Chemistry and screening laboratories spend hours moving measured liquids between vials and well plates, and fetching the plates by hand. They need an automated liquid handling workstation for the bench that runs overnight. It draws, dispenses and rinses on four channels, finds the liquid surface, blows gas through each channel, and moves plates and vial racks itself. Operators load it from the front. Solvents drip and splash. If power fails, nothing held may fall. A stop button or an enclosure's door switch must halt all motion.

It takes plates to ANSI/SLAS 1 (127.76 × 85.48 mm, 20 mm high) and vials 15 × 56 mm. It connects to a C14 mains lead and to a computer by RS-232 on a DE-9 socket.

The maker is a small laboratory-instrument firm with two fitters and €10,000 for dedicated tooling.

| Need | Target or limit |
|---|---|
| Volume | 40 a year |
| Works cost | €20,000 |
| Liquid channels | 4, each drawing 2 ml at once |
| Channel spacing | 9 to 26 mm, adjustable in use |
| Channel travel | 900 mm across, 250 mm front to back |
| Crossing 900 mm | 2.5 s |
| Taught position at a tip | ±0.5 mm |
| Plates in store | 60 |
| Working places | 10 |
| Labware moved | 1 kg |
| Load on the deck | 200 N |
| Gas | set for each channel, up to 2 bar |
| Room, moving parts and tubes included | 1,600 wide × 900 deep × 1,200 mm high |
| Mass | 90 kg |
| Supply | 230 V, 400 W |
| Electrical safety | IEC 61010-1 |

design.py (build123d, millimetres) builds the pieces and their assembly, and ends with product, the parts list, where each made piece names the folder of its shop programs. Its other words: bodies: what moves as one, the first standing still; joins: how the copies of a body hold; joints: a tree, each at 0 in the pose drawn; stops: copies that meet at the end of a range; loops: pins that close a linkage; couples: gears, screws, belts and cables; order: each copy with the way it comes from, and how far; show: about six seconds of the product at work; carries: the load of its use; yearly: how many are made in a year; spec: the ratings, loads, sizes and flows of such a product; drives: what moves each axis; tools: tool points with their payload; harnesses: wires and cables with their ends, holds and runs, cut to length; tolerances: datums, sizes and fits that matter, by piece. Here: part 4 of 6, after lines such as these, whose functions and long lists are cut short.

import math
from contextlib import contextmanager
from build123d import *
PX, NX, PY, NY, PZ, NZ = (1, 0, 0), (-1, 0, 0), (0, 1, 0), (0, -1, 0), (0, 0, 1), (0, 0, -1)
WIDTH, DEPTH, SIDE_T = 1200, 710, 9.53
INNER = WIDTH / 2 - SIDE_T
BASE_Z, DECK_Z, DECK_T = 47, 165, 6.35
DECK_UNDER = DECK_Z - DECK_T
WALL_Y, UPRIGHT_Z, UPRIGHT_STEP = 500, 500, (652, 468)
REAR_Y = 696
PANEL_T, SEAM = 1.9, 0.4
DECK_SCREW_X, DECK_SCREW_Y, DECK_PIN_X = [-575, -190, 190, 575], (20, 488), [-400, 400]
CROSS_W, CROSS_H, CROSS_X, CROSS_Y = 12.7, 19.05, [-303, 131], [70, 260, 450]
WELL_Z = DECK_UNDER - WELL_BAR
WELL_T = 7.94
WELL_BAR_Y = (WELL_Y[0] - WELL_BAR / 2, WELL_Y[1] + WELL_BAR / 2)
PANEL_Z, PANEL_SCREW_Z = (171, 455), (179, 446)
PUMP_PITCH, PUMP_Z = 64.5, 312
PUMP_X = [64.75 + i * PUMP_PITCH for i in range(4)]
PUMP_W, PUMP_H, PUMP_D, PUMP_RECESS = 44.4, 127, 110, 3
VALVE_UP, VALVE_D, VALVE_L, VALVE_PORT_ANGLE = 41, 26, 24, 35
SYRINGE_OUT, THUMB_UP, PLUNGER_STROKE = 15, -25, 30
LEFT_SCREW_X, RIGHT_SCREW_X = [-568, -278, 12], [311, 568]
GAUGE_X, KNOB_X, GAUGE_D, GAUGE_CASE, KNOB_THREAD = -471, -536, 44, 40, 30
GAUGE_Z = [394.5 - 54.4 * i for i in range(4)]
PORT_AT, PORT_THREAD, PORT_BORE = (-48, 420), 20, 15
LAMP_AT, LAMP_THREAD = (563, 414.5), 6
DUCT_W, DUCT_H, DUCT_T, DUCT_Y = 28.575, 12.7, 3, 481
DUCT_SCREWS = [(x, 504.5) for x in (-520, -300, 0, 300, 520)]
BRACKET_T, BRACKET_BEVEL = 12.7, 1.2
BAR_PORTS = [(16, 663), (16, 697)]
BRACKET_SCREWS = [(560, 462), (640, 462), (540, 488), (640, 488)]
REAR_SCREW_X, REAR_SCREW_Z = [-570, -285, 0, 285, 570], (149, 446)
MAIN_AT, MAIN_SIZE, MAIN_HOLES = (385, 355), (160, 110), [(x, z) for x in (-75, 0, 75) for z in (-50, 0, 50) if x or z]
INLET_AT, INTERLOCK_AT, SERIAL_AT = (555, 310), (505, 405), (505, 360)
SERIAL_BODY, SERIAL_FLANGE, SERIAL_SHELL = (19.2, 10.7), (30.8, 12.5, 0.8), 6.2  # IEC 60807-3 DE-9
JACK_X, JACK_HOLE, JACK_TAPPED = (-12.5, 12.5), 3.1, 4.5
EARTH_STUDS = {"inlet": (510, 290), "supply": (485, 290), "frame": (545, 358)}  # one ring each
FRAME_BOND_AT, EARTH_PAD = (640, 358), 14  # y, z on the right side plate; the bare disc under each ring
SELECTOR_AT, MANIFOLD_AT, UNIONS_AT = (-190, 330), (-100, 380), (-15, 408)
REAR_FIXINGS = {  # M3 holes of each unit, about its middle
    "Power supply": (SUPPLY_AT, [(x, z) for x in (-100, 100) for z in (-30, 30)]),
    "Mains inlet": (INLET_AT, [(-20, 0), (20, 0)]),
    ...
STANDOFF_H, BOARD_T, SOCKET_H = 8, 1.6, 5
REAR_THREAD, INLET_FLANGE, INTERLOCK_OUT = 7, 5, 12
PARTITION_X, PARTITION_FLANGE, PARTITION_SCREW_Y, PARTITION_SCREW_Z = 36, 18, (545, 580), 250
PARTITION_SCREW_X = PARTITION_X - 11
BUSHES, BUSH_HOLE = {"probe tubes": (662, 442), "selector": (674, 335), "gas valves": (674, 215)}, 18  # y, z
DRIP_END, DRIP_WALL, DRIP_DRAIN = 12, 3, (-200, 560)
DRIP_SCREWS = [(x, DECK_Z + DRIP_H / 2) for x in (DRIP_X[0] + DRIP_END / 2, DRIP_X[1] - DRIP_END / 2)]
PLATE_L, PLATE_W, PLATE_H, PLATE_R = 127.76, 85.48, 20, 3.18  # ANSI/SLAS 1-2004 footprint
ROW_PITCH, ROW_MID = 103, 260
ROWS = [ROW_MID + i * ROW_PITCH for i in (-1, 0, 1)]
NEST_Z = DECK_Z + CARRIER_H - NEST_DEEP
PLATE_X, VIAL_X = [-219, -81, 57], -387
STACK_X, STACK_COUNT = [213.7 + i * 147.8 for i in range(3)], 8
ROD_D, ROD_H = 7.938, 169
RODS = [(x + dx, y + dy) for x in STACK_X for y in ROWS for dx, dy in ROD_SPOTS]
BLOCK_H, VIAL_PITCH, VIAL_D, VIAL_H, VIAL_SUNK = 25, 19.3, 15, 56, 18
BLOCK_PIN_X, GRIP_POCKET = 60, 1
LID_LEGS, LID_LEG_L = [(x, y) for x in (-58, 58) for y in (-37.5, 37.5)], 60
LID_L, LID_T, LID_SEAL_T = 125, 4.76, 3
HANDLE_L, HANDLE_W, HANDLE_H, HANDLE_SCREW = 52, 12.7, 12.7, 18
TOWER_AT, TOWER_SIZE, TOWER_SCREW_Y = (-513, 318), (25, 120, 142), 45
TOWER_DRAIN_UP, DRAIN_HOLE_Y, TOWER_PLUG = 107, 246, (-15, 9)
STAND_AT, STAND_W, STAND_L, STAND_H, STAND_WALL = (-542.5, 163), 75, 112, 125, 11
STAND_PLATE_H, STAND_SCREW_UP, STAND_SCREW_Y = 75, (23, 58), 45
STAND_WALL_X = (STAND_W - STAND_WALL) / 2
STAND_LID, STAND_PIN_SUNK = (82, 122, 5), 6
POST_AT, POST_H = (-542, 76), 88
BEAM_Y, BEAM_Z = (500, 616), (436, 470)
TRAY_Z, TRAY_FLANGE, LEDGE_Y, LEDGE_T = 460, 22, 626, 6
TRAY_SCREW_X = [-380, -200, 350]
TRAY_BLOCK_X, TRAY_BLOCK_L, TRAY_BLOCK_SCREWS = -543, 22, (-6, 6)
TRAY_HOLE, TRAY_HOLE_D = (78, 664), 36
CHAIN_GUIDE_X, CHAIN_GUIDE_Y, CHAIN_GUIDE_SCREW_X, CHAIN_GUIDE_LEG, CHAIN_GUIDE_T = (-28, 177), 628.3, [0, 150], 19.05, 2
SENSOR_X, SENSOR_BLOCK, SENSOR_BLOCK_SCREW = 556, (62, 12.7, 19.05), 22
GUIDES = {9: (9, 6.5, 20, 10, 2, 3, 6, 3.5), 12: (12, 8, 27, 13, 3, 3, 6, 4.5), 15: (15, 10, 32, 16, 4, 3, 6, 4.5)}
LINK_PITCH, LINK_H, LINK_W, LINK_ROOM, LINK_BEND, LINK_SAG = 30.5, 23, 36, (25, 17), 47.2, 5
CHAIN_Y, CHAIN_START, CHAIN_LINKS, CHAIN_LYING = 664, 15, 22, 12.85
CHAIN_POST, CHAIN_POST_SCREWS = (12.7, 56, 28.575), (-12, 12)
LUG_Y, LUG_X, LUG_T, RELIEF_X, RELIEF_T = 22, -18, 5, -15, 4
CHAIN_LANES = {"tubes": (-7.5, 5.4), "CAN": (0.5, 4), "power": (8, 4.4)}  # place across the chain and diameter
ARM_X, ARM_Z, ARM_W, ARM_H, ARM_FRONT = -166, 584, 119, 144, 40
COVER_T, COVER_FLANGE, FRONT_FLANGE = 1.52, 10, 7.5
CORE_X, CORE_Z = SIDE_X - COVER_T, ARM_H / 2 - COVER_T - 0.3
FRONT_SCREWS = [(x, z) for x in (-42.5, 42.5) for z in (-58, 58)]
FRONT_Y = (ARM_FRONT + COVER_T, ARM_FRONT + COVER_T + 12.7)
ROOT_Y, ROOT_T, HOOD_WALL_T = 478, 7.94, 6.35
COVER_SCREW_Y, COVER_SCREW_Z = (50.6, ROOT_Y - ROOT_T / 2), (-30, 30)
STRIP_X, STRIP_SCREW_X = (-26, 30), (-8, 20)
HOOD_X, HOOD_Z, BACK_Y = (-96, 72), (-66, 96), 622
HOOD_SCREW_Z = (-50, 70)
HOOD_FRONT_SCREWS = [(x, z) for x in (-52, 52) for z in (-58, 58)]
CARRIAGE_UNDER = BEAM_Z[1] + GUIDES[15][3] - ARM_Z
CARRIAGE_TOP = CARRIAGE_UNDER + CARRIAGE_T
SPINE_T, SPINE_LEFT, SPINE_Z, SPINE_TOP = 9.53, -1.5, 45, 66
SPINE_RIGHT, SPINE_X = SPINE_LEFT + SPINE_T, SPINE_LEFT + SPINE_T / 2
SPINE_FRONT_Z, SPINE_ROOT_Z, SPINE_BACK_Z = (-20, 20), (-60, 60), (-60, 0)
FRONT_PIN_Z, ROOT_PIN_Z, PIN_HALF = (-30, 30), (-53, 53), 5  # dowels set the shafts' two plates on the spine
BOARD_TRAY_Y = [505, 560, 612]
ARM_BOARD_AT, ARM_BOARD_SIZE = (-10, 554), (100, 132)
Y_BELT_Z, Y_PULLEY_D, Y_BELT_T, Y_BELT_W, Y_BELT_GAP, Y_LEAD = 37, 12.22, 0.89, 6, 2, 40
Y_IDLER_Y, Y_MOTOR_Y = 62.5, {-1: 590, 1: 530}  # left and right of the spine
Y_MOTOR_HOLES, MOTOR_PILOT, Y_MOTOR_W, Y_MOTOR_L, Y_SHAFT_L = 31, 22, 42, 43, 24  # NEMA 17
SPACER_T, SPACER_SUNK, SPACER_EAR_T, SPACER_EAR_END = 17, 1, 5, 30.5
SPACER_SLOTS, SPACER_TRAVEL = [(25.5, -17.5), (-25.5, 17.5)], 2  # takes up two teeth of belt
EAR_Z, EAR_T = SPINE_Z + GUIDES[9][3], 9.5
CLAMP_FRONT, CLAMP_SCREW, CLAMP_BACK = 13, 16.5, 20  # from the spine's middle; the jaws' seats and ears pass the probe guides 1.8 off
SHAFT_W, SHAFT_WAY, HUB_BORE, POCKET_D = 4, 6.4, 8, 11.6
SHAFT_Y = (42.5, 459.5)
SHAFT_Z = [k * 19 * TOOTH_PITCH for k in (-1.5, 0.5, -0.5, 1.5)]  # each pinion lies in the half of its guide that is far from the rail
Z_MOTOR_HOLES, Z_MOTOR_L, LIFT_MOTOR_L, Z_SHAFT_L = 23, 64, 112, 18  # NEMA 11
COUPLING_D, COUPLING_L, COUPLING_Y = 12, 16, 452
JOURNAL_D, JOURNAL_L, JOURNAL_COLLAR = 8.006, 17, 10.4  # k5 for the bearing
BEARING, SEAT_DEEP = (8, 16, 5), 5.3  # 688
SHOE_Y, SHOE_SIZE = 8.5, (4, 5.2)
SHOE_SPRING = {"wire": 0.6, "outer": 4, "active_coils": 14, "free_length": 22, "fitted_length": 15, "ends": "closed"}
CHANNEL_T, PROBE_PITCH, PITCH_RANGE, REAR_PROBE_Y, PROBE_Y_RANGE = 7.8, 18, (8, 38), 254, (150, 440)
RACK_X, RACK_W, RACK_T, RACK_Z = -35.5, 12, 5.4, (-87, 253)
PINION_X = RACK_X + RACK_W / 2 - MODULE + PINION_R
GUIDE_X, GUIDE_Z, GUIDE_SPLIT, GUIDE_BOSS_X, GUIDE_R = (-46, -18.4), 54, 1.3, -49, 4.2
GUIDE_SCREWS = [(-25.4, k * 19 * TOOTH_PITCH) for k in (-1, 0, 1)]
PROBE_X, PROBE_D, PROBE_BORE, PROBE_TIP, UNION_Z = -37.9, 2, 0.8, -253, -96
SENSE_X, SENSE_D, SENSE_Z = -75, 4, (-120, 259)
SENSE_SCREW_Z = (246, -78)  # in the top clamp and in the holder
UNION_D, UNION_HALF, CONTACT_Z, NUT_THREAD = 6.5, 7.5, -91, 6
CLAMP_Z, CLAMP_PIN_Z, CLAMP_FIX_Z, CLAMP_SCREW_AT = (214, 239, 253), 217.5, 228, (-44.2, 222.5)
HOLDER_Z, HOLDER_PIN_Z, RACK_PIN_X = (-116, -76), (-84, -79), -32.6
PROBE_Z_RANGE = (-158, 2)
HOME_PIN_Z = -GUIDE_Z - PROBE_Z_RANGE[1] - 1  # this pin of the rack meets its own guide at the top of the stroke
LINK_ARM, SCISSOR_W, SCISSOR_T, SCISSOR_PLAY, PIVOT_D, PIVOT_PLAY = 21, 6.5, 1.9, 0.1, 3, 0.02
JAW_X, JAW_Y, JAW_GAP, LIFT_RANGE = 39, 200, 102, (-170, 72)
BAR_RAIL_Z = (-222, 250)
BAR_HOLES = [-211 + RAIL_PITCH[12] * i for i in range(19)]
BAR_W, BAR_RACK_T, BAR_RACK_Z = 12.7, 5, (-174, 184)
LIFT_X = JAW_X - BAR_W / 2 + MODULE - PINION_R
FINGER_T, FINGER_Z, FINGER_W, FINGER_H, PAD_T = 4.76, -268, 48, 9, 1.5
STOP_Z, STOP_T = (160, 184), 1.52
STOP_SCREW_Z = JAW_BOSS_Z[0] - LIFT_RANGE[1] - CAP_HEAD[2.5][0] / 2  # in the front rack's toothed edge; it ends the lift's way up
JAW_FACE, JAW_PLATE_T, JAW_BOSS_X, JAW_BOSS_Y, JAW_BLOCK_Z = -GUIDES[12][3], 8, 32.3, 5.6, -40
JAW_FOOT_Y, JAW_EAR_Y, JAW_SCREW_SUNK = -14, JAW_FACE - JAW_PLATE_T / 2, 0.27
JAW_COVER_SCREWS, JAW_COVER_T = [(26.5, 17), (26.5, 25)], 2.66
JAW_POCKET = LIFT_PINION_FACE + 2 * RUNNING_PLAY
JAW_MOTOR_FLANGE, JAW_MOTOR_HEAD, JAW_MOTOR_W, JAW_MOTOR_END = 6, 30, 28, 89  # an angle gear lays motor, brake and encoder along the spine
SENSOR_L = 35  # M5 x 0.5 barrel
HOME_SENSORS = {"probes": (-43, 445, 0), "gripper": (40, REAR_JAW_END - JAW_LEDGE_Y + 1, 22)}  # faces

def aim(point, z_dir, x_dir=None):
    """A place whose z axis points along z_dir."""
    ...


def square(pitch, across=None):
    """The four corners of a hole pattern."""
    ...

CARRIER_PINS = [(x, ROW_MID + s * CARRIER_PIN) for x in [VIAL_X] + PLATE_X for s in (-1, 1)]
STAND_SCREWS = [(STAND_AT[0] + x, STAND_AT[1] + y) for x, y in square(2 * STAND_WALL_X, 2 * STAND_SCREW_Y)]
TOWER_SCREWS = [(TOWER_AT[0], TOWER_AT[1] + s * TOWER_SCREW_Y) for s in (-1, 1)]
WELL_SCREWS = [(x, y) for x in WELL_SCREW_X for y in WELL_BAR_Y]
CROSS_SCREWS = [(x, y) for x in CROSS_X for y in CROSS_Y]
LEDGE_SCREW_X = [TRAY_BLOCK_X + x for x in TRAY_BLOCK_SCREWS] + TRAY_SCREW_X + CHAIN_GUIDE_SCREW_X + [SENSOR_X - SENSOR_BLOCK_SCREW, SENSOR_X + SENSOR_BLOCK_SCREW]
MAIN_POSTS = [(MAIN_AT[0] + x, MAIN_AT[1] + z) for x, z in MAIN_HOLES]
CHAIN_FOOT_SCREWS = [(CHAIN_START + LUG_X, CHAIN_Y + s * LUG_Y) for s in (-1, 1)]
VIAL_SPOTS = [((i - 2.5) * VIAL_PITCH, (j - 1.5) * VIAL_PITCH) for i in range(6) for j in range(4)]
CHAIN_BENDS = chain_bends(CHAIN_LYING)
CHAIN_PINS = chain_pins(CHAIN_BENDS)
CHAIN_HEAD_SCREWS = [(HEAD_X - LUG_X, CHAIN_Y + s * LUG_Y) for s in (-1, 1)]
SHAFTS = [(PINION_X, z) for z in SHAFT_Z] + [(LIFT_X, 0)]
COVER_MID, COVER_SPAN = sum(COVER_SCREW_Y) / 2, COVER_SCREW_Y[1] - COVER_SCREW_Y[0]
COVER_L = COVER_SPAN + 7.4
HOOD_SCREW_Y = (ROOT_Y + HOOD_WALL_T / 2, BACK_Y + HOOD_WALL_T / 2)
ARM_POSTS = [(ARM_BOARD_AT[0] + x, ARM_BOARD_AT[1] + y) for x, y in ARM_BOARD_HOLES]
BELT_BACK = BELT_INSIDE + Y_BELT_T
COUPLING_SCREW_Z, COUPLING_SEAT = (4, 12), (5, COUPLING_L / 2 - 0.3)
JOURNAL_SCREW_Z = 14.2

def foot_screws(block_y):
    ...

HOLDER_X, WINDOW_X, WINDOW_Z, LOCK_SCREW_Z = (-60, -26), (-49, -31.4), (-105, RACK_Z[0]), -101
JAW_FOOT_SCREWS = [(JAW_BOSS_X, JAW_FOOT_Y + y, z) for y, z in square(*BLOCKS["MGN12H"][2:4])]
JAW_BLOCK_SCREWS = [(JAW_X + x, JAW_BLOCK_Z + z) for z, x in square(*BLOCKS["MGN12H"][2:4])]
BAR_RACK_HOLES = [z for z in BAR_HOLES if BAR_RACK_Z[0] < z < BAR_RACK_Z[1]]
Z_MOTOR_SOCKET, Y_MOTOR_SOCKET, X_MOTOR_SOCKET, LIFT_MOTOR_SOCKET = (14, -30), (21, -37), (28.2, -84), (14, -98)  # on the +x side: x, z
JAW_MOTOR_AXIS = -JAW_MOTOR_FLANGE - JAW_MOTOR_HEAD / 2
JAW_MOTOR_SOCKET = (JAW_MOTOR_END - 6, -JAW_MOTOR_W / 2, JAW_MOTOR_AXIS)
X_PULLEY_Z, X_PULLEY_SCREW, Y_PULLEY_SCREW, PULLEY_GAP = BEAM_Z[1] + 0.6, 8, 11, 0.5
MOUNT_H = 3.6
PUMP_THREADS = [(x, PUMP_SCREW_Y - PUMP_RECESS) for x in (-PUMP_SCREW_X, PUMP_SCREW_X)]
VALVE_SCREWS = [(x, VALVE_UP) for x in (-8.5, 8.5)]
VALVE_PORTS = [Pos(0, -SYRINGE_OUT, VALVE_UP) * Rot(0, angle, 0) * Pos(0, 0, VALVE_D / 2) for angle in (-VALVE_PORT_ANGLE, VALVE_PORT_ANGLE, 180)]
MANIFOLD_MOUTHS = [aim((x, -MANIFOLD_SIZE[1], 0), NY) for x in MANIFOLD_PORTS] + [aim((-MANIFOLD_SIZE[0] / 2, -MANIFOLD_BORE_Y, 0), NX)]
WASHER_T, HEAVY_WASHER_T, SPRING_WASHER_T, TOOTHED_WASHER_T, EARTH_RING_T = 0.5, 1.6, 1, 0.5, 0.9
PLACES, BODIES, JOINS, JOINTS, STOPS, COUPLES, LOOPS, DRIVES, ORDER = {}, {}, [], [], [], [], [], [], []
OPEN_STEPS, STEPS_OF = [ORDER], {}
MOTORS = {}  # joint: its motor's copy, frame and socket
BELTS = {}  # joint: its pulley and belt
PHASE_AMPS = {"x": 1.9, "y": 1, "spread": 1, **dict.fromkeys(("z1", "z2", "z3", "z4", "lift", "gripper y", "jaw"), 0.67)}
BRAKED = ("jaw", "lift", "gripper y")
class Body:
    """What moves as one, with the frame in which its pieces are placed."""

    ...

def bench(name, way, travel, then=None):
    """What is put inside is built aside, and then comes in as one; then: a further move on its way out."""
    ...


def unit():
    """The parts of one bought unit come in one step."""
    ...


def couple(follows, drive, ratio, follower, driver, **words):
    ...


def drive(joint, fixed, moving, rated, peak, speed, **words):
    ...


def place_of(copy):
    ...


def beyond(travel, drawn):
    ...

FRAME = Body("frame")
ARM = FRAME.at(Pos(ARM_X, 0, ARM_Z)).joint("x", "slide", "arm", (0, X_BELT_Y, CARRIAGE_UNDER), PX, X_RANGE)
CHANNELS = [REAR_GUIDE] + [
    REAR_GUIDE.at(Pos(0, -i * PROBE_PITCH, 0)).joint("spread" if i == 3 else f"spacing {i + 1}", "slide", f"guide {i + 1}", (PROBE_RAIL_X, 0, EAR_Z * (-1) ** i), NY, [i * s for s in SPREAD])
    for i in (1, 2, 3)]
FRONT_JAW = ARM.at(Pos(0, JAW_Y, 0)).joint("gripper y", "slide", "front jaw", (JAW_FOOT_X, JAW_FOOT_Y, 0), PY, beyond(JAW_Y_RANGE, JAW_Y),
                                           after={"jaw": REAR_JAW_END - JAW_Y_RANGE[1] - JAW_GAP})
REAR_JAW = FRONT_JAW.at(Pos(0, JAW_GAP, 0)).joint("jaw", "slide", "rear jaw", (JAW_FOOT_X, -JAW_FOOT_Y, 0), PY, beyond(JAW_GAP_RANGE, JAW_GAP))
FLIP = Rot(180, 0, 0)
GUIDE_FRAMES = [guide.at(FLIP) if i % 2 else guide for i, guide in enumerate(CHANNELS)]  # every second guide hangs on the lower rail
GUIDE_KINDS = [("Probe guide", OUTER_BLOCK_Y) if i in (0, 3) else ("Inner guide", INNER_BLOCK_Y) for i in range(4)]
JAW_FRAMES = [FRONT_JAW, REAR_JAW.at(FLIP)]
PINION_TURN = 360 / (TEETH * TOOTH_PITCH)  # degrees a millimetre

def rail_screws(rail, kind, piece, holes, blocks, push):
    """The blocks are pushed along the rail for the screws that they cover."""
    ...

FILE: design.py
def fit_y_drive(axis, side, up):
    flank = aim((SPINE_X + side * SPINE_T / 2, 0, up * Y_BELT_Z), (side, 0, 0), PY)
    root, nose = ARM.at(flank * Pos(Y_MOTOR_Y[side], 0, 0)), ARM.at(flank * Pos(Y_IDLER_Y, 0, 0))
    rotor = root.joint(axis + " motor", "hinge", axis + " rotor", (0, 0, 5), (0, 0, side))
    wheel = nose.joint(axis + " idler", "hinge", axis + " idler", (0, 0, 5), (0, 0, side))
    face = Pos(0, 0, SPACER_T) * FLIP
    kind, case = ("Y motor", face * Rot(0, 0, 180)) if side < 0 else ("Jaw motor", face)
    with bench(axis + " motor", (side, 0, 0), 40):
        with unit():
            motor, shaft = root.put(kind, case), rotor.put(kind + " shaft", face)
        pulley = rotor.put("Y pulley", Pos(0, 0, PULLEY_GAP), NZ, 20)
        rotor.screws("Set screw M3x4", [(6, 0, PULLEY_GAP + Y_PULLEY_SCREW)], PX)
        root.put("Motor spacer", way=NZ, travel=30)
        root.screws("Sunk screw M3x20", [(*p, SPACER_SUNK) for p in square(Y_MOTOR_HOLES)], NZ)
    root.put("Washer M3", [Pos(*p, SPACER_EAR_T) for p in SPACER_SLOTS], travel=60)
    root.screws("Cap screw M3x12", [(*p, SPACER_EAR_T + WASHER_T) for p in SPACER_SLOTS], PZ)  # open to a key whenever the hood is off
    with unit():
        nose.put("Y idler race", Pos(0, 0, PULLEY_GAP), travel=15)
        idler = wheel.put("Y idler", Pos(0, 0, PULLEY_GAP))
    nose.screws("Cap screw M3x16", [(0, 0, 12)], PZ)
    belt = nose.put("Probe belt" if side < 0 else "Jaw belt", Pos((Y_MOTOR_Y[side] - Y_IDLER_Y) / 2, 0, Y_BELT_GAP), in_place="wound")  # as the X belt
    BELTS[axis] = (pulley, belt)
    couple(axis + " idler", axis + " motor", 1, idler, pulley, belt=belt)
    partner = {"spread": {"with": "y"}, "jaw": {"with": "gripper y"}}.get(axis, {})
    if side < 0:
        MOTORS[axis] = (motor, root.at(case), Y_MOTOR_SOCKET)
        drive(axis, motor, shaft, 30, 40, 400, **partner)  # at 1 A: 0.19 N m running, 0.26 N m holding, at 6.37 mm
    else:
        MOTORS[axis] = (motor, root.at(case * aim(JAW_MOTOR_SOCKET, PX, NY)), (0, 0))
        # 0.07 N m running and 0.095 N m holding, through 3:1 at 90%, at 6.37 mm; a stalled jaw puts 19 N m on a block that bears 36
        drive(axis, motor, shaft, 29, 40, 250, brake=True, **partner)


def fit_belt_clamp(axis, slide, turns):
    """In the frame of a slide whose ear is above, on the spine's left."""
    clamp = slide.at(Pos(SPINE_X - CLAMP_SCREW, 0, BELT_BACK))
    seat = clamp.put("Belt seat", way=PY, travel=18)
    clamp.put("Belt plate", path=[clamp.way((0, 0, -2)), clamp.way((0, 26, 0))])
    clamp.screws("Cap screw M3x30", [(0, 0, EAR_Z + EAR_T - BELT_BACK)], PZ)
    couple(axis + " motor", axis, turns * 360 / Y_LEAD, BELTS[axis][0], seat, belt=BELTS[axis][1])


Z_AXES = ["z1", "z2", "z3", "z4", "lift"]
ROTORS = [ARM.at(aim((x, 0, z), PY, (math.copysign(1, x), 0, 0))).joint(axis + " motor", "hinge", axis + " shaft", (0, 0, ROOT_Y), PZ) for axis, (x, z) in zip(Z_AXES, SHAFTS)]


def fit_z_motors():
    for axis, rotor in zip(Z_AXES, ROTORS):
        kind, fixed, face = "Lift motor" if axis == "lift" else "Z motor", Body(ARM.name, rotor.frame), Pos(0, 0, ROOT_Y) * FLIP
        with unit():
            motor, shaft = fixed.put(kind, face, path=[[0, 21, 0], fixed.way((90, 0, 0))]), rotor.put(kind + " shaft", face)
        fixed.screws("Cap screw M2.5x12", [(*p, ROOT_Y - ROOT_T) for p in square(Z_MOTOR_HOLES)], NZ)
        rotor.put("Coupling", Pos(0, 0, COUPLING_Y), NZ, 12)
        rotor.screws("Set screw M3x4", [(COUPLING_D / 2, 0, COUPLING_Y + COUPLING_SCREW_Z[1])], PX)
        MOTORS[axis] = (motor, fixed.at(face), LIFT_MOTOR_SOCKET if axis == "lift" else Z_MOTOR_SOCKET)
        if axis == "lift":
            drive(axis, motor, shaft, 55, 75, 120, brake=True)  # 0.07 N m through 5:1 at 80%, at 5 mm
        else:
            drive(axis, motor, shaft, 18, 24, 300)  # 0.09 N m running, 0.12 N m holding, at 5 mm; the drag shoe takes 3.5 N of it


PROBES = [guide.joint(axis, "slide", f"probe {i + 1}", (RACK_X, 0, 0), PZ, PROBE_Z_RANGE) for i, (axis, guide) in enumerate(zip(Z_AXES, CHANNELS))]


def fit_channel(i):
    axis, guide, probe, face = Z_AXES[i], GUIDE_FRAMES[i], PROBES[i], CHANNEL_T / 2
    kind, block_y = GUIDE_KINDS[i]
    wheel = CHANNELS[i].joint(axis + " pinion", "hinge", axis + " pinion", (PINION_X, 0, SHAFT_Z[i]), PY)
    with bench(f"channel {i + 1}", NY, PROBE_PITCH, [-80, 0, 0]):
        housing = guide.put(kind)
        pinion = wheel.put("Pinion", aim((PINION_X, 0, SHAFT_Z[i]), PY), guide.way(PY), 12)
        rack = probe.put("Probe rack", Pos(RACK_X, 0, 0), guide.way(PY), 12)
        guide.put("Guide cover", way=PY, travel=10)
        guide.screws("Sunk screw M3x6", [(x, face, z) for x, z in GUIDE_SCREWS], PY)
        clamp = probe.put("Top clamp", travel=45, join=(rack, "clamp"))
        holder = probe.put("Probe holder", way=NZ, travel=15)
        for pinned, levels in ((clamp, [CLAMP_PIN_Z]), (holder, HOLDER_PIN_Z)):
            pins = probe.put("Dowel 2x8", [aim((RACK_PIN_X, -4, z), PY) for z in levels], NY, 10, (pinned, "press"))
            JOINS.extend([pin, rack, "press"] for pin in pins)
        home = probe.put("Dowel 2x8", aim((RACK_PIN_X, -4, HOME_PIN_Z), PY), NY, 10, (rack, "press"))
        probe.screws("Sunk screw M2x8", [(CLAMP_SCREW_AT[0], -4, CLAMP_SCREW_AT[1])], NY)
        probe.screws("Sunk screw M2x6", [(RACK_PIN_X, -4, CLAMP_FIX_Z)], NY)
        union = probe.put("Probe union", Pos(PROBE_X, 0, UNION_Z), NY, 10)
        probe.put("Union spacer", Pos(PROBE_X, 0, UNION_Z + UNION_HALF), NY, 10)
        probe.put("Riser", Pos(PROBE_X, 0, UNION_Z), PZ, 360, (union, "crimp"))  # these three are ferrules that a nut squeezes
        needle = probe.put("Probe", Pos(PROBE_X, 0, PROBE_TIP), NZ, 25, (union, "crimp"))
        probe.put("Probe nut", aim((PROBE_X, 0, HOLDER_Z[0]), NZ), NZ, 150, (needle, "crimp"))
        probe.put("Lock screw", aim((HOLDER_X[1], 0, LOCK_SCREW_Z), PX), PX, 12)
        probe.put("Contact pin", aim((SENSE_X + SENSE_D / 2, 0, CONTACT_Z), PX), NX, 45)
        rod = probe.put("Sense rod", Pos(SENSE_X, 0, SENSE_Z[0]), PZ, 380)
        probe.screws("Sunk screw M2x6", [(SENSE_X, -4, z) for z in SENSE_SCREW_Z], NY)
        probe.put("Sense plug", Pos(SENSE_X, 0, CLAMP_Z[2]), PZ, 10, (rod, "press"))
    STOPS.append({"joint": axis, "at": PROBE_Z_RANGE[1], "between": [home, housing]})
    # These are left finger tight until the square shafts are in and have lined the guide up
    guide.screws("Cap screw M3x12", foot_screws(block_y), PZ)
    if i in (0, 3):
        fit_belt_clamp("spread" if i else "y", guide, -1)
    couple(axis + " pinion", axis, PINION_TURN, pinion, rack)
    couple(axis + " motor", axis + " pinion", 1, f"Square shaft-{i + 1}", pinion)


def fit_scissors():
    """Two layers of links cross on each guide and meet at knees between the guides"""
    rise = math.sqrt(LINK_ARM ** 2 - PROBE_PITCH ** 2 / 4)
    faces = {1: GUIDE_BOSS_X - SCISSOR_PLAY, -1: GUIDE_BOSS_X - 2 * SCISSOR_PLAY - SCISSOR_T}
    with bench("scissors", NX, 12):
        before = {}
        for i, (guide, piece) in enumerate(zip(CHANNELS, ("Rear link", "Middle link", "Middle link", "Front link"))):
            links = {}
            for up, layer in ((1, "inner"), (-1, "outer")):
                links[up] = guide.joint(f"{layer} link {i + 1}", "hinge", f"{layer} link {i + 1}", (faces[up] - SCISSOR_T / 2, 0, 0), PX, (-45, 45))
                links[up].put(piece, aim((faces[up], 0, 0), NX, (0, -PROBE_PITCH / 2, up * rise)), (up, 0, 0), 10)
            for up, link in before.items():
                knee = (faces[1] - SCISSOR_T if up > 0 else faces[-1], -PROBE_PITCH / 2, up * rise)
                link.put("Knee screw", aim(knee, (-up, 0, 0)), (-up, 0, 0), 8)
                LOOPS.append({"between": [links[-up].name, link.name], "at": link.point(knee), "axis": PX})
            before = links
    for guide in CHANNELS:
        guide.put("Pivot screw", aim((GUIDE_BOSS_X, 0, 0), NX), NX, 10)


def fit_jaw(rear):
    jaw, turned_jaw, name = (FRONT_JAW, REAR_JAW)[rear], JAW_FRAMES[rear], ("lift", "rear lift")[rear]
    bar = jaw.joint(name, "slide", ("front bar", "rear bar")[rear], (JAW_X, 0, 0), PZ, LIFT_RANGE)
    mesh = (JAW_BOSS_Y - JAW_POCKET / 2) * (1 - 2 * rear)
    wheel = jaw.joint(name + " pinion", "hinge", name + " pinion", (LIFT_X, mesh, 0), PY)
    carriage = turned_jaw.put("Jaw carriage", way=PX)
    turned_jaw.at(Pos(-JAW_SCREW_SUNK, 0, 0)).screws("Sunk screw M3x14", JAW_FOOT_SCREWS, PX)
    fit_belt_clamp(("gripper y", "jaw")[rear], turned_jaw.at(Pos(2 * SPINE_X, JAW_EAR_Y, 0) * Rot(0, 180, 0)), 1 - 2 * rear)
    upright = bar.at(Pos(JAW_X, 0, 0) * Rot(0, 0, 180 * rear))
    with bench(name, upright.way(PY), 30):
        with unit():
            upright.put("Lift rail", aim((0, 0, sum(BAR_RAIL_Z) / 2), NY, PZ))
            runner = turned_jaw.put("Lift block", aim((JAW_X, 0, JAW_BLOCK_Z), NY, PZ))
        rack = upright.put("Gripper rack", Pos(0, BAR_RACK_T / 2, 0) * Rot(0, 0, 180 * rear), PY, 10)
        finger = upright.put("Finger", Pos(0, 0, FINGER_Z), PY, 10)
        upright.put("Finger pad", Pos(0, FINGER_T, FINGER_Z), PY, 10, (finger, "glue"))
        holes = [z for z in BAR_HOLES[:2] + BAR_RACK_HOLES if rear or z != BAR_RACK_HOLES[-1]]
        rail_screws(upright.at(aim((0, 0, 0), NY, PZ)), "MGN12H", "Cap screw M3x8", holes, [runner], 60)
        if not rear:
            stop = upright.screws("Cap screw M2.5x6", [(-BAR_W / 2, BAR_RACK_T / 2, STOP_SCREW_Z)], NX)
            STOPS.append({"joint": name, "at": LIFT_RANGE[1], "between": [*stop, carriage]})
            upright.put("Stop plate", Pos(0, -GUIDES[12][1], sum(STOP_Z) / 2), NY, 10)
            upright.screws("Button screw M3x14", [(0, -GUIDES[12][1] - STOP_T, BAR_RACK_HOLES[-1])], NY)
    turned_jaw.put("Spring washer", [aim((x, JAW_FACE - JAW_PLATE_T, z), NY) for x, z in JAW_BLOCK_SCREWS], NY, 5)
    turned_jaw.screws("Cap screw M3x12", [(x, JAW_FACE - JAW_PLATE_T - SPRING_WASHER_T, z) for x, z in JAW_BLOCK_SCREWS], NY)
    pinion = wheel.put("Lift pinion", aim((LIFT_X, mesh, 0), PY), upright.way(PY), 12)
    turned_jaw.put("Pinion cover", Pos(0, JAW_BOSS_Y, 0), PY, 10)
    turned_jaw.screws("Cap screw M3x8", [(x, JAW_BOSS_Y + JAW_COVER_T, z) for x, z in JAW_COVER_SCREWS], PY)
    if rear:
        couple("rear lift pinion", "lift motor", 1, pinion, "Square shaft-5")
        couple("rear lift", "rear lift pinion", -1 / PINION_TURN, rack, pinion)
    else:
        couple("lift pinion", "lift", -PINION_TURN, pinion, rack)
        couple("lift motor", "lift pinion", 1, "Square shaft-5", pinion)


def fit_shafts():
    bearing_y, collar = FRONT_Y[0] + SEAT_DEEP - BEARING[2], PINION_X - JOURNAL_COLLAR / 2
    with bench("front plate", NY, 20):
        plate = ARM.put("Front plate", Pos(0, FRONT_Y[0], 0))
        ARM.put("Dowel 3x10", [aim((SPINE_X, FRONT_Y[1] - PIN_HALF, z), PY) for z in FRONT_PIN_Z], PY, 10, (plate, "press"))
    ARM.screws("Sunk screw M4x20", [(SPINE_X, FRONT_Y[0], z) for z in SPINE_FRONT_Z], NY)
    for axis, rotor in zip(Z_AXES, ROTORS):
        with bench(axis + " shaft", NY, 430):
            journal = rotor.put("Journal", Pos(0, 0, bearing_y))
            with unit():
                rotor.put("Bearing inner ring", Pos(0, 0, bearing_y), NZ, 10, (journal, "press"))
                Body(ARM.name, rotor.frame).put("Bearing outer ring", Pos(0, 0, bearing_y))  # floats in its seat: the motor locates the shaft
            rotor.put("Square shaft", Pos(0, 0, SHAFT_Y[0]), PZ, 20)
            rotor.screws("Set screw M3x3", [(SHAFT_W / 2 + 3, 0, bearing_y + JOURNAL_SCREW_Z)], PX)
        rotor.screws("Set screw M3x4", [(COUPLING_D / 2, 0, COUPLING_Y + COUPLING_SCREW_Z[0])], PX)
    for z in SHAFT_Z:
        drag = ARM.at(aim((collar, FRONT_Y[0] + SHOE_Y, z), NX))
        drag.put("Drag shoe", travel=30)
        drag.put("Shoe spring", Pos(0, 0, SHOE_SIZE[1]), travel=25)
        drag.screws("Set screw M5x6", [(0, 0, SHOE_SIZE[1] + SHOE_SPRING["fitted_length"] + 6)], PZ)


def fit_arm_board():
    ARM.put("Hood front", Pos(0, ROOT_Y, 0), PZ, 170)
    ARM.screws("Cap screw M3x12", [(x, ROOT_Y - ROOT_T, z) for x, z in HOOD_FRONT_SCREWS], NY)
    with bench("board tray", PZ, 40):
        tray = ARM.put("Board tray", Pos(0, 0, SPINE_TOP))
        ARM.put("Standoff", [Pos(*p, SPINE_TOP) for p in ARM_POSTS], NZ, 12, (tray, "press"))
    ARM.screws("Button screw M3x8", [(SPINE_X, y, SPINE_TOP + PANEL_T) for y in BOARD_TRAY_Y], PZ)
    ARM.put("Arm board", Pos(*ARM_BOARD_AT, SPINE_TOP + STANDOFF_H))
    ARM.screws("Button screw M3x6", [(*p, SPINE_TOP + STANDOFF_H + BOARD_T) for p in ARM_POSTS], PZ)


def fit_wet_bay():
    with bench("drip tray", PZ, 22, [0, 200, 0]):
        FRAME.put("Drip tray", Pos(0, 0, DECK_Z))
        FRAME.put("Drain elbow", aim((*DRIP_DRAIN, DECK_Z), NZ, PY), NZ, 10)
    with bench("partition", PY, 200):
        wall = FRAME.put("Partition", Pos(PARTITION_X, 0, 0))
        FRAME.put("Clinch nut M3", aim((PARTITION_SCREW_X, REAR_Y - PANEL_T, PARTITION_SCREW_Z), NY), NY, 8, (wall, "press"))
        FRAME.put("Partition grommet", [aim((PARTITION_X, *p), PX) for p in BUSHES.values()], PX, 10, (wall, "snap"))
    FRAME.screws("Button screw M4x8", [(PARTITION_SCREW_X, y, BEAM_Z[0] - PANEL_T) for y in PARTITION_SCREW_Y], NZ)


def fit_chain():
    with bench("chain tray", PY, 90):
        tray = FRAME.put("Chain tray", Pos(0, 0, TRAY_Z))
        FRAME.put("Clinch nut M4", [aim((x, REAR_Y - PANEL_T, REAR_SCREW_Z[1]), NY) for x in REAR_SCREW_X], NY, 8, (tray, "press"))
        FRAME.put("Clinch nut M3", [aim((*p, TRAY_Z - PANEL_T), NZ) for p in CHAIN_FOOT_SCREWS], NZ, 8, (tray, "press"))
    FRAME.screws("Button screw M4x8", [(x, LEDGE_Y, TRAY_Z) for x in TRAY_SCREW_X], PZ)
    FRAME.put("Tray block", Pos(TRAY_BLOCK_X, LEDGE_Y, TRAY_Z))
    FRAME.screws("Cap screw M4x25", [(x, LEDGE_Y, TRAY_Z + SENSOR_BLOCK[2]) for x in LEDGE_SCREW_X[:2]], PZ)
    FRAME.put("Grommet", Pos(*TRAY_HOLE, TRAY_Z), PZ, 10, (tray, "snap"))
    FRAME.put("Chain guide", Pos(0, CHAIN_GUIDE_Y, TRAY_Z))
    FRAME.screws("Button screw M4x10", [(x, LEDGE_Y, TRAY_Z + CHAIN_GUIDE_T) for x in CHAIN_GUIDE_SCREW_X], PZ)
    FRAME.put("Sensor block", Pos(SENSOR_X, LEDGE_Y, TRAY_Z))
    FRAME.screws("Sunk screw M4x25", [(x, LEDGE_Y, TRAY_Z + SENSOR_BLOCK[2]) for x in LEDGE_SCREW_X[-2:]], PZ)
    FRAME.put("Home sensor", Pos(SENSOR_X, LEDGE_Y, X_SENSOR_Z))
    FRAME.put("Sensor nut", Pos(SENSOR_X, LEDGE_Y, TRAY_Z + SENSOR_BLOCK[2]))
    link = FRAME
    link.put("Chain foot", Pos(CHAIN_START, CHAIN_Y, TRAY_Z + LINK_H / 2))
    link.screws("Cap screw M3x10", [(*p, TRAY_Z + LUG_T) for p in CHAIN_FOOT_SCREWS], PZ)
    for k, ((x, z, heading), bend) in enumerate(zip(CHAIN_PINS, CHAIN_BENDS), 1):
        link = link.joint(f"chain {k}", "hinge", f"chain link {k}", (x, CHAIN_Y, z), PY, beyond((-LINK_SAG - 1 if k > 1 else 0, LINK_BEND + 1), bend), limp=True)
        link.put("Chain link", Location((x, CHAIN_Y, z), (0, heading, 0)), in_place="opened")  # its cheeks snap over the pins
    x, z, heading = CHAIN_PINS[-1]
    Body(ARM.name).put("Chain head", Location((x, CHAIN_Y, z), (0, heading, 0)), in_place="opened")
    ARM.screws("Cap screw M3x10", [(*p, CARRIAGE_TOP + CHAIN_POST[2] + LUG_T) for p in CHAIN_HEAD_SCREWS], PZ)
    LOOPS.append({"between": [link.name, ARM.name], "at": [x, CHAIN_Y, z], "axis": PY})


X_SENSOR_Z = ARM_Z + CARRIAGE_UNDER - 0.8
TO_FRAME_BOND = [[-12, 0, 0], [0, -REAR_Y, 0]]


def fit_rear_panel():
    inside = FRAME.at(Pos(0, REAR_Y, 0))
    with bench("rear panel", PY, 100):
        panel = inside.put("Rear panel")
        inside.put("Standoff", [aim((x, PANEL_T, z), NY) for x, z in MAIN_POSTS], PY, 12, (panel, "press"))
        inside.put("Earth stud", [aim((x, PANEL_T, z), NY) for x, z in EARTH_STUDS.values()], PY, 15, (panel, "press"))
        inside.put("Toothed washer", [aim((x, 0, z), NY) for x, z in EARTH_STUDS.values()], NY, 15)
        for piece, ((x0, z0), holes) in REAR_FIXINGS.items():
            inside.put(piece, Pos(x0, 0, z0), NY, 30)
            length = {"Power supply": 6, "Mains inlet": 10}.get(piece, 8)
            inside.screws(f"Button screw M3x{length}", [(x0 + x, PANEL_T, z0 + z) for x, z in holes], PY)
        inside.put("Nut M3", [aim((INLET_AT[0] + x, -INLET_FLANGE, INLET_AT[1] + z), NY) for x, z in REAR_FIXINGS["Mains inlet"][1]], NY, 45)
        serial = inside.at(Pos(SERIAL_AT[0], PANEL_T, SERIAL_AT[1]))
        serial.put("Serial socket", way=PY, travel=20)
        serial.put("Jack post", [aim((x, SERIAL_FLANGE[2], 0), PY) for x in JACK_X], PY, 10)
        serial.put("Jack nut", [aim((x, -PANEL_T, 0), NY, PZ) for x in JACK_X], NY, 15)
        for mouth in MANIFOLD_MOUTHS:
            inside.at(Pos(MANIFOLD_AT[0], 0, MANIFOLD_AT[1]) * mouth).put("Tube fitting", travel=10)
        inside.put("Interlock plug", aim((INTERLOCK_AT[0], INTERLOCK_OUT, INTERLOCK_AT[1]), PY), PY, 10)
        inside.put("Main board", aim((MAIN_AT[0], PANEL_T - STANDOFF_H, MAIN_AT[1]), NY), NY)
        inside.screws("Button screw M3x6", [(x, PANEL_T - STANDOFF_H - BOARD_T, z) for x, z in MAIN_POSTS], NY)
    inside.screws("Button screw M4x8", [(x, PANEL_T, z) for x in REAR_SCREW_X for z in REAR_SCREW_Z], PY)
    inside.screws("Button screw M3x10", [(x, PANEL_T, z) for x, z in DRIP_SCREWS + [(PARTITION_SCREW_X, PARTITION_SCREW_Z)]], PY)
    FRAME.put("Toothed washer", aim((INNER, *FRAME_BOND_AT), NX), path=TO_FRAME_BOND)


def clamp_earth_rings():
    """Through the open wall; under each ring a toothed washer bites into masked, bare metal."""
    FRAME.put("Nut M4", [aim(on_rear(at, TOOTHED_WASHER_T + EARTH_RING_T), NY) for at in EARTH_STUDS.values()], NY, REAR_Y)
    FRAME.put("Button screw M4x8", aim((INNER - TOOTHED_WASHER_T - EARTH_RING_T, *FRAME_BOND_AT), NX), path=TO_FRAME_BOND)


def panel_screws(xs):
    FRAME.screws("Button screw M4x8", [(x, WALL_Y, z) for x in xs for z in PANEL_SCREW_Z], NY)


PUMPS = [FRAME.at(Pos(x, WALL_Y + PUMP_RECESS, PUMP_Z)) for x in PUMP_X]

def fit_pump(n, pump):
    slide = pump.joint(f"plunger {n}", "slide", f"plunger {n}", (0, 0, THUMB_UP), PZ, (-PLUNGER_STROKE, 0))
    plug = pump.joint(f"valve {n}", "hinge", f"valve plug {n}", (0, -SYRINGE_OUT, VALVE_UP), PY, (0, 180 - VALVE_PORT_ANGLE))
    neck = Pos(0, -SYRINGE_OUT, VALVE_UP - VALVE_D / 2)
    with bench(f"pump {n}", NY, 130):
        with unit():
            body, _ = pump.put("Pump"), pump.put("Valve")
            carriage = slide.put("Pump slide")
            drive(f"plunger {n}", body, carriage, 60, 76, 25)
            drive(f"valve {n}", body, plug.put("Valve plug"), 0.2, 0.3, 400)
        pump.screws("Cap screw M3x25", [(x, 3 - VALVE_L, z) for x, z in VALVE_SCREWS], NY)
        pump.put("Pump panel", Pos(0, -PUMP_RECESS, 0), NY, 50)
        for up in (-1, 1):
            pump.screws("Button screw M3x6", [(*p, up * (PUMP_H / 2 + PANEL_T)) for p in PUMP_THREADS], (0, 0, up))
        with unit():
            pump.put("Syringe cap", neck, NZ, 6, aside={carriage: [0, 0, -PLUNGER_STROKE]})
            pump.put("Syringe barrel", neck)
            slide.put("Plunger", neck)
        slide.put("Thumb screw", aim((0, -SYRINGE_OUT - 3, THUMB_UP), NY), NY, 15)
        for port in VALVE_PORTS[:2]:
            pump.at(port).put("Tube fitting", travel=8)


def fit_pumps():
    for n, pump in enumerate(PUMPS, 1):
        fit_pump(n, pump)
    panel_screws(PUMP_X)


BEHIND = Pos(0, 0, -PANEL_T) * FLIP


def fit_left_panel():
    wall = FRAME.at(Pos(0, WALL_Y, 0))
    with bench("left panel", NY, 60):
        wall.put("Left panel")
        for z in GAUGE_Z:
            gauge, regulator = wall.at(aim((GAUGE_X, 0, z), NY)), wall.at(aim((KNOB_X, 0, z), NY))
            with unit():
                case = gauge.put("Gauge")
                for piece, join in (("Gauge dial", "crimp"), ("Gauge needle", "press"), ("Gauge glass", "crimp")):
                    gauge.put(piece, join=(case, join))
            gauge.put("Gauge nut", BEHIND, NZ)
            regulator.put("Regulator", way=NZ)
            regulator.put("Regulator nut")
        port = wall.at(aim((PORT_AT[0], 0, PORT_AT[1]), NY))
        port.put("Tube port")
        port.put("Port nut", BEHIND, NZ)
        lay_gauge_lines()
    panel_screws(LEFT_SCREW_X)


def close_wall():
    wall = FRAME.at(Pos(0, WALL_Y, 0))
    with bench("right panel", NY, 60):
        wall.put("Right panel")
        lamp = wall.at(aim((LAMP_AT[0], 0, LAMP_AT[1]), NY))
        lamp.put("Lamp", travel=20)
        lamp.put("Lamp nut", BEHIND, NZ, 20)
    panel_screws(RIGHT_SCREW_X)
    FRAME.put("Tube duct", Pos(0, 0, BEAM_Z[1]), NY)
    FRAME.screws("Sunk screw M3x8", [(*p, BEAM_Z[1] + DUCT_T) for p in DUCT_SCREWS], PZ)


def fit_deck():
    with bench("deck", PZ, 35, [0, -WALL_Y - 10, 0]):
        deck = FRAME.put("Deck", Pos(0, 0, DECK_UNDER))
        FRAME.put("Dowel 4x10", [Pos(*p, DECK_UNDER) for p in CARRIER_PINS], join=(deck, "press"))
        FRAME.put("Cross member", [Pos(x, 0, DECK_UNDER - CROSS_H) for x in CROSS_X], NZ)
        FRAME.screws("Cap screw M4x25", [(*p, DECK_UNDER - CROSS_H) for p in CROSS_SCREWS], NZ)
        FRAME.put("Well bar", [Pos(0, y, WELL_Z) for y in WELL_BAR_Y], NZ)
        FRAME.put("Well floor", Pos(0, 0, WELL_Z - WELL_T), NZ)
        FRAME.screws("Cap screw M4x25", [(*p, WELL_Z - WELL_T) for p in WELL_SCREWS], NZ)
        FRAME.put("Post stem", Pos(*POST_AT, DECK_Z))
        FRAME.screws("Cap screw M5x16", [(*POST_AT, DECK_UNDER)], NZ)
        tower = FRAME.at(Pos(*TOWER_AT, DECK_Z))
        tower.put("Wash tower")
        tower.screws("Set screw M5x6", [(TOWER_SIZE[0] / 2, *TOWER_PLUG)], PX)  # plugs a spare port
        FRAME.put("Drain elbow", aim((TOWER_AT[0], TOWER_AT[1] - TOWER_SIZE[1] / 2, DECK_Z + TOWER_DRAIN_UP), NY), NY, 10)
        stand = FRAME.at(Pos(*STAND_AT, DECK_Z))
        for x in (-STAND_WALL_X, STAND_WALL_X):
            wall = stand.put("Stand wall", Pos(x, 0, 0))
            stand.put("Dowel 3x10", [Pos(x, y, STAND_H - STAND_PIN_SUNK) for y in (-STAND_SCREW_Y, STAND_SCREW_Y)], join=(wall, "press"))
        FRAME.screws("Cap screw M4x16", [(*p, DECK_UNDER) for p in STAND_SCREWS + TOWER_SCREWS], NZ)
        for end in (stand, stand.at(Rot(0, 0, 180))):
            end.put("Stand plate", Pos(0, -STAND_L / 2, 0), NY, 10)
            end.screws("Button screw M3x8", [(x, -STAND_L / 2 - PANEL_T, z) for x in (-STAND_WALL_X, STAND_WALL_X) for z in STAND_SCREW_UP], NY)
    FRAME.screws("Sunk screw M4x12", [(x, y, DECK_Z) for x in DECK_SCREW_X for y in DECK_SCREW_Y], PZ)
    trough = stand.put("Trough", Pos(0, 0, STAND_PLATE_H), travel=60)
    lid = stand.put("Trough lid", Pos(0, 0, STAND_H))
    JOINS.extend([piece, f"{under}-{n}", "rests"] for piece, under in ((trough, "Stand plate"), (lid, "Stand wall")) for n in (1, 2))
    FRAME.put("Post head", Pos(*POST_AT, DECK_Z + POST_H), travel=10)


def fit_covers():
    for turn in (0, 180):
        side = ARM.at(Pos(0, COVER_MID, 0) * Rot(0, 0, turn) * Pos(-CORE_X, 0, 0))
        side.put("Side cover", way=side.way(NY), travel=COVER_L + 10)
        side.screws("Button screw M3x8", [(-COVER_T, y - COVER_MID, z) for y in COVER_SCREW_Y for z in COVER_SCREW_Z], NX)
    ARM.put("Top strip", Pos(0, COVER_MID, CORE_Z))
    ARM.screws("Button screw M3x8", [(x, y, CORE_Z + PANEL_T) for x in STRIP_SCREW_X for y in COVER_SCREW_Y], PZ)
    ARM.put("Front cover", Pos(0, ARM_FRONT, 0), NY)
    ARM.screws("Button screw M3x8", [(x, ARM_FRONT, z) for x, z in FRONT_SCREWS], NY)
    ARM.put("Hood", travel=170)
    for x, out in zip(HOOD_X, (NX, PX)):
        ARM.screws("Button screw M3x8", [(x, y, z) for y in HOOD_SCREW_Y for z in HOOD_SCREW_Z], out)
    for side, piece in ((-1, "Left guard bracket"), (1, "Right guard bracket")):
        FRAME.put(piece, Pos(side * WIDTH / 2, 0, 0), (side, 0, 0))
        FRAME.screws("Sunk screw M6x20", [(side * (WIDTH / 2 + BRACKET_T), *p) for p in BRACKET_SCREWS], (side, 0, 0))
    FRAME.put("Guard bar", way=NY)
    for side in (-1, 1):
        FRAME.screws("Sunk screw M5x25", [(side * (WIDTH / 2 + BRACKET_T), *p) for p in BAR_PORTS], (side, 0, 0))


PLATE_RISE = 90


def load_deck():
    FRAME.put("Stacker rod", [Pos(*p, WELL_Z) for p in RODS], travel=25)
    FRAME.screws("Cap screw M5x16", [(*p, WELL_Z - WELL_T) for p in RODS], NZ)
    for x in PLATE_X:
        carrier = FRAME.put("Plate carrier", Pos(x, ROW_MID, DECK_Z), join=("Deck-1", "rests"))
        FRAME.put("Microplate", [Pos(x, y, NEST_Z) for y in ROWS], join=(carrier, "rests"))
    for y in ROWS:
        under = "Well floor-1"
        for level in range(STACK_COUNT):
            at, travel = (STACK_X[0], y, WELL_Z + level * PLATE_H), ROD_H + 5 - level * PLATE_H
            if (y, level) == (ROWS[0], STACK_COUNT - 1):  # the one that the gripper takes
                FRAME.joint("top plate", "slide", "top plate", at, PZ, (0, PLATE_RISE), loose=True).put("Microplate", Pos(*at), PZ, travel)
            else:
                under = FRAME.put("Microplate", Pos(*at), PZ, travel, (under, "rests"))
    carrier = FRAME.put("Plate carrier", Pos(VIAL_X, ROW_MID, DECK_Z), join=("Deck-1", "rests"))
    for row, y in enumerate(ROWS):
        nest = FRAME.at(Pos(VIAL_X, y, NEST_Z))
        rack = nest.put("Vial block", join=(carrier, "rests"))
        nest.put("Dowel 3x24", [Pos(x, 0, BLOCK_H - 9) for x in (-BLOCK_PIN_X, BLOCK_PIN_X)], join=(rack, "press"))
        if row:
            vials = nest.put("Vial", [Pos(*p, BLOCK_H - VIAL_SUNK - 0.14) for p in VIAL_SPOTS if abs(p[0]) > 2 * VIAL_PITCH], join=(rack, "rests"))
            top = nest.at(Pos(0, 0, BLOCK_H - VIAL_SUNK - 0.14 + VIAL_H + LID_SEAL_T))
            with bench(f"lid {row}", PZ, 30):
                lid = top.put("Vial lid")
                top.put("Dowel 4x60", [Pos(*p, LID_T - LID_LEG_L) for p in LID_LEGS], NZ, 10, (lid, "press"))  # legs that set it on its block
                top.put("Lid handle", Pos(0, 0, LID_T))
                top.screws("Sunk screw M3x10", [(x, 0, 0) for x in (-HANDLE_SCREW, HANDLE_SCREW)], NZ)
                mat = top.put("Lid mat", Pos(0, 0, -LID_SEAL_T), NZ, 10, (lid, "glue"))
            JOINS.extend([mat, vial, "rests"] for vial in vials)


# Rails: mains 230 V (inlet with switch and T 4 A fuses) feeds the supply, 24 V 16.7 A, fused at 15 A on the main board.
#   +24V, 0.5 A on a 2 A fuse, always on: both controllers (3.3 V converters), encoders, home sensors, fan, lamp and the relays' coils.
#   +24VS, 11.4 A, through a precharge resistor, which K1 (16 A) bridges once the capacitors behind it are full. It feeds
#   +24VM, 4.5 A, through K2 and K3 in series (force-guided, 8 A): arm 3 A, X motor 1.5 A, and
#   +24VP, 6.9 A, through K4 and K5 in series (the same): pumps 4 x 1.5 A, selector 0.5 A, gas valves 0.35 A.
# Stop: button and interlock each open two channels; A feeds the coils of K2 and K4, B those of K3 and K5. The controller reads both and
#   brakes all axes at once (X in 0.11 s and 33 mm). A capacitor holds each pair of coils for 0.2 s; then they drop whatever the controller does,
#   and the brakes close. The controller closes them again only on command, and only if their four break contacts show that all have dropped.
# Main board: X motor and encoder (2 A driver, J11), X home J12, stop J13, interlock J14, PC J15, lamp J16, fan J10,
#   pumps 1 to 4 and the selector (2 A fuse each, RS-485, J4 to J8), gas solenoids J9, the arm (4 A fuse J2, CAN J3).
# Arm board: nine motors with encoders (a driver and a hardware counter each, J3 to J11; J9 to J11 also feed the gripper's three brakes, 1 A fuse), home sensors J12 and J13,
#   level sensing J14 to J17: lead, sense rod, contact pin, union and probe, all insulated from the rack.
# Earth: from the inlet to a stud of its own; two more studs bond the supply and the frame to the rear panel.
# Gas, for each probe: filter, regulator with gauge, the changeover valve and the probe's own line. Before a gas step the pump draws
#   the line's liquid back to its bottle, and afterwards it primes the line again over the waste trough.
def motor_nets(axis):
    tag = axis.upper().replace(" ", "_")
    return [f"{tag}_{lead}" for lead in ("A2", "A1", "B1", "B2")] + ["GND", "+3V3", f"{tag}_ENC_A", f"{tag}_ENC_B"] + ["+24VB", f"{tag}_BRAKE"] * (axis in BRAKED)


ARM_AXES = ["z4", "z2", "z3", "z1", "y", "spread", "jaw", "lift", "gripper y"]
ARM_SOCKETS = {"J1": ["+24VA", "GND", "+24V"], "J2": ["CAN_H", "CAN_L", "GND"],
               **{f"J{n}": motor_nets(axis) for n, axis in enumerate(ARM_AXES, 3)},
               **{f"J{n}": ["+24V", "GND", f"{name.upper()}_HOME"] for n, name in enumerate(HOME_SENSORS, 12)},
               **{f"J{13 + n}": [f"LEVEL_{n}", "SHIELD"] for n in (1, 2, 3, 4)}}
MAIN_SOCKETS = {"J1": ["+24VIN", "GND"], "J2": ARM_SOCKETS["J1"], "J3": ARM_SOCKETS["J2"],
                **{f"J{3 + n}": [f"+24VP{n}", "GND", "BUS_A", "BUS_B"] for n in (1, 2, 3, 4, 5)},
                "J9": ["+24VG", "GAS_1", "GAS_2", "GAS_3", "GAS_4"], "J10": ["+24V", "FAN"], "J11": motor_nets("x"), "J12": ["+24V", "GND", "X_HOME"],
                "J13": ["+24V", "STOP_A", "+24V", "STOP_B"], "J14": ["STOP_A", "LOOP_A", "STOP_B", "LOOP_B"],
                "J15": ["PC_TX", "PC_RX", "GND"], "J16": ["+24V", "LAMP"]}
HARNESSES = []
TUBE_D, LEAD_D, STOP_CABLE_D, KEYED = 2.5, 2.8, 3.9, "by its label and its length"
LIQUID_TUBE, GAS_HOSE, WASTE_HOSE = {"kind": "clear FEP hose, 1.5 bore", "d": TUBE_D}, {"kind": "PU hose, 2.5 bore", "d": 4}, {"kind": "white PU hose, 4 bore", "d": 6}
MOTOR_COLOURS = ["green", "black", "red", "blue", "grey", "orange", "yellow", "white", "brown", "violet"]
CUT_LENGTHS = {  # free lengths, stretch by stretch
    "z1 motor lead": [130, 70], "z2 motor lead": [95], "z3 motor lead": [135], "z4 motor lead": [60], "y motor lead": [85],
    "spread motor lead": [75, 120], "jaw motor lead": [110], "lift motor lead": [105], "gripper y motor lead": [60, 65],
    "probe home lead": [65, 97], "gripper home lead": [105], "mains": [90, 95, 155, 180], "frame bond": [66], "supply lead": [150],
    "fan lead": [105], "stop button lead": [170, 152, 185, 142, 195, 110], "interlock socket lead": [105], "serial socket lead": [80],
    "gas valve lead": [120, 141, 155, 135], "x motor lead": [150], "x home lead": [130, 95],
    "arm power cable": [105, 147, 139, 692, 103, 108], "arm CAN cable": [125, 141, 150, 692, 91, 112],
    "drain": [436, 111, 57], "tray drain": [245, 47], "gas lines": [460, 75, 470, 72, 490, 70, 520, 70, 96],
    **{f"{name} {n}": [length] for name, length in (("gas supply", 330), ("gauge line", 125)) for n in (1, 2, 3, 4)},
    "pump bus": [130, 130, 130, 130, 65, 65, 42, 140, 108, 100, 80, 75, 80, 85, 90], "selector line": [80],
    "pump tubes": [115, 145, 150, 150, 115, 145, 145, 150, 115, 145, 140, 145, 115, 145, 135, 145, 65, 65, 65, 148],
    "probe tubes": [174, 1030, 168, 1035, 163, 1040, 159, 1045, 692, 145, 128],
    "level leads": [122, 720, 132, 740, 142, 760, 149, 780], "lamp lead": [300]}


class Harness:
    """Its places are given in the frame of a body; it is laid after the last step so far."""

    def __init__(self, name, body=FRAME):
        self.name, self.body, self.lengths = name, body, iter(CUT_LENGTHS.get(name, []))
        self.ends, self.holds, self.runs, self.wires, self.cables = {}, {}, [], [], []

    def __enter__(self):
        return self

    def __exit__(self, *_):
        lists = {"ends": self.ends, "holds": self.holds, "runs": self.runs, "wires": self.wires, "cables": self.cables}
        HARNESSES.append({"name": self.name, "after": OPEN_STEPS[-1][-1]["put"][-1], **{word: items for word, items in lists.items() if items}})

    def plug(self, board, ref, **words):
        self.ends[ref] = {"board": board + " board-1", "ref": ref, "keyed": KEYED, **words}

    def end(self, name, on, by, at, out, row=None, frame=None, **words):
        frame = frame or self.body
        self.ends[name] = {"on": on, "by": by, "at": frame.point(at), "out": frame.way(out), **({"row": frame.way(row)} if row else {}), **words}

    def hold(self, name, at, along, **words):
        self.holds[name] = {"at": self.body.point(at), "along": self.body.way(along), **words}

    def tie(self, name, on, foot, up, along, bundle, **words):
        mount = self.body.put("Tie mount", aim(foot, up, along), up, 8, (on, "glue"), right_after=on)
        self.hold(name, Vector(foot) + Vector(up) * (MOUNT_H + bundle / 2), along, tie=mount, **words)

    def run(self, first, *rest, **words):
        via = [first]
        for before, item in zip((first, *rest), rest):
            if isinstance(before, str):
                via.append(next(self.lengths, 0))
            via.append(item if isinstance(item, str) else self.body.point(item))
        self.runs.append({"via": via, **words})

    def pin_to_pin(self, start, end, nets, size, colours, amps):
        self.wires += [[net, f"{start}.{pin}", f"{end}.{pin}", f"{size} {colour}", load] for pin, (net, colour, load) in enumerate(zip(nets, colours, amps), 1)]

    def cable(self, start, end, **words):
        self.cables.append({"from": start, "to": end, **words})

    def chain_lane(self, lane, **words):
        """Through the energy chain, gripped by the strain relief at each of its ends."""
        for name in ("foot", "head"):
            self.hold(name, (place_of(f"Chain {name}-1") * Pos(RELIEF_X, CHAIN_LANES[lane][0], 0)).position, NX, by=f"Chain {name}-1")
        self.run("foot", (min(CHAIN_PINS)[0], CHAIN_Y, min(CHAIN_PINS)[1]), "head", chain=True, **words)


def cores(nets, colours, amps):
    return [[net, str(pin), str(pin), *core] for pin, (net, *core) in enumerate(zip(nets, colours, amps), 1)]


def motor_lead(axis, body, board, ref, *points, tie=None):
    motor, frame, (x, z) = MOTORS[axis]
    nets, phase = motor_nets(axis), PHASE_AMPS[axis]
    with Harness(axis + " motor lead", body) as lead:
        lead.plug(board, ref)
        lead.end("motor", motor, f"JST PH {len(nets)}", (x + SOCKET_H, 0, z), PX, PY, frame, keyed=KEYED)
        if tie:
            lead.tie("tie", *tie)
        lead.run(ref, *points, "motor", cover="twisted")
        lead.pin_to_pin(ref, "motor", nets, "AWG24" if axis == "x" else "AWG26", MOTOR_COLOURS, [phase] * 4 + [0.03] * 4 + [0.13] * 2)


def sensor_lead(harness, name, copy, at, out, board, ref):
    harness.plug(board, ref)
    harness.end(name, copy, "lead", at, out)
    harness.pin_to_pin(ref, name, (ARM_SOCKETS if board == "Arm" else MAIN_SOCKETS)[ref], "AWG26", ["brown", "blue", "black"], [0.02] * 3)


def hose(name, start, end, *points, **kind):
    """Each end: copy, place, way out."""
    with Harness(name) as line:
        for label, (on, at, out) in (("from", start), ("to", end)):
            line.end(label, on, "fitting", at, out)
        line.run("from", *points, "to")
        line.cable("from", "to", **kind)


def wire_arm():
    ways = [[(-74, 507, 62)], [(-76, 523, 60), (-66, 512, 22)], [(-80, 542, 58), (-72, 518, -4)], [(-84, 560, 56), (-52, 540, 14), "tie", (-56, 522, -48), (-59, 510, -47)],
            [(-73, 580, 66), (-70, 556, 46), (-61, 549, 38)], [(-78, 606, 62), "tie", (-76, 584, -24), (-66, 549, -35)],
            [(58, 556, 84), (60, 585, 88), (54, 611, 80)], [(60, 573, 70), (65, 575, 40), (64, 576, 10)], [(60, 596, 70), "tie", (56, 606, 6)]]
    ties = {"z1": ("Z motor-3", (PINION_X - Z_MOTOR_SOCKET[0], 535.5, SHAFT_Z[2]), NX, PZ, 3.3), "spread": ("Hood back-1", (-84, BACK_Y, 20), NY, PZ, 3.3),
            "gripper y": ("Jaw motor-2", (SPINE_RIGHT + SPACER_T - JAW_MOTOR_AXIS + JAW_MOTOR_W / 2, 598, Y_BELT_Z), PX, PZ, 3.8)}
    for n, (axis, points) in enumerate(zip(ARM_AXES, ways), 3):
        motor_lead(axis, ARM, "Arm", f"J{n}", *points, tie=ties.get(axis))
    tails = {name: (x, y + SENSOR_L, z) for name, (x, y, z) in HOME_SENSORS.items()}
    with Harness("probe home lead", ARM) as lead:
        sensor_lead(lead, "probes", "Home sensor-1", tails["probes"], PY, "Arm", "J12")
        lead.tie("tie", "Hood front-1", (-68, ROOT_Y + HOOD_WALL_T, 40), PY, PZ, 2)
        lead.run("probes", (-50, 494, 2), (-65, 491, 18), "tie", (-66, 490, 80), (-38, 494, 89), "J12")
    with Harness("gripper home lead", ARM) as lead:
        sensor_lead(lead, "gripper", "Home sensor-2", tails["gripper"], PY, "Arm", "J13")
        lead.run("gripper", (43, 499, 32), (47, 498, 76), (30, 496, 90), "J13")


def on_rear(at, deep, dx=0, dz=0):
    """A point in front of the rear panel."""
    return at[0] + dx, REAR_Y - deep, at[1] + dz


def bush(name):
    return PARTITION_X - PANEL_T / 2, *BUSHES[name]
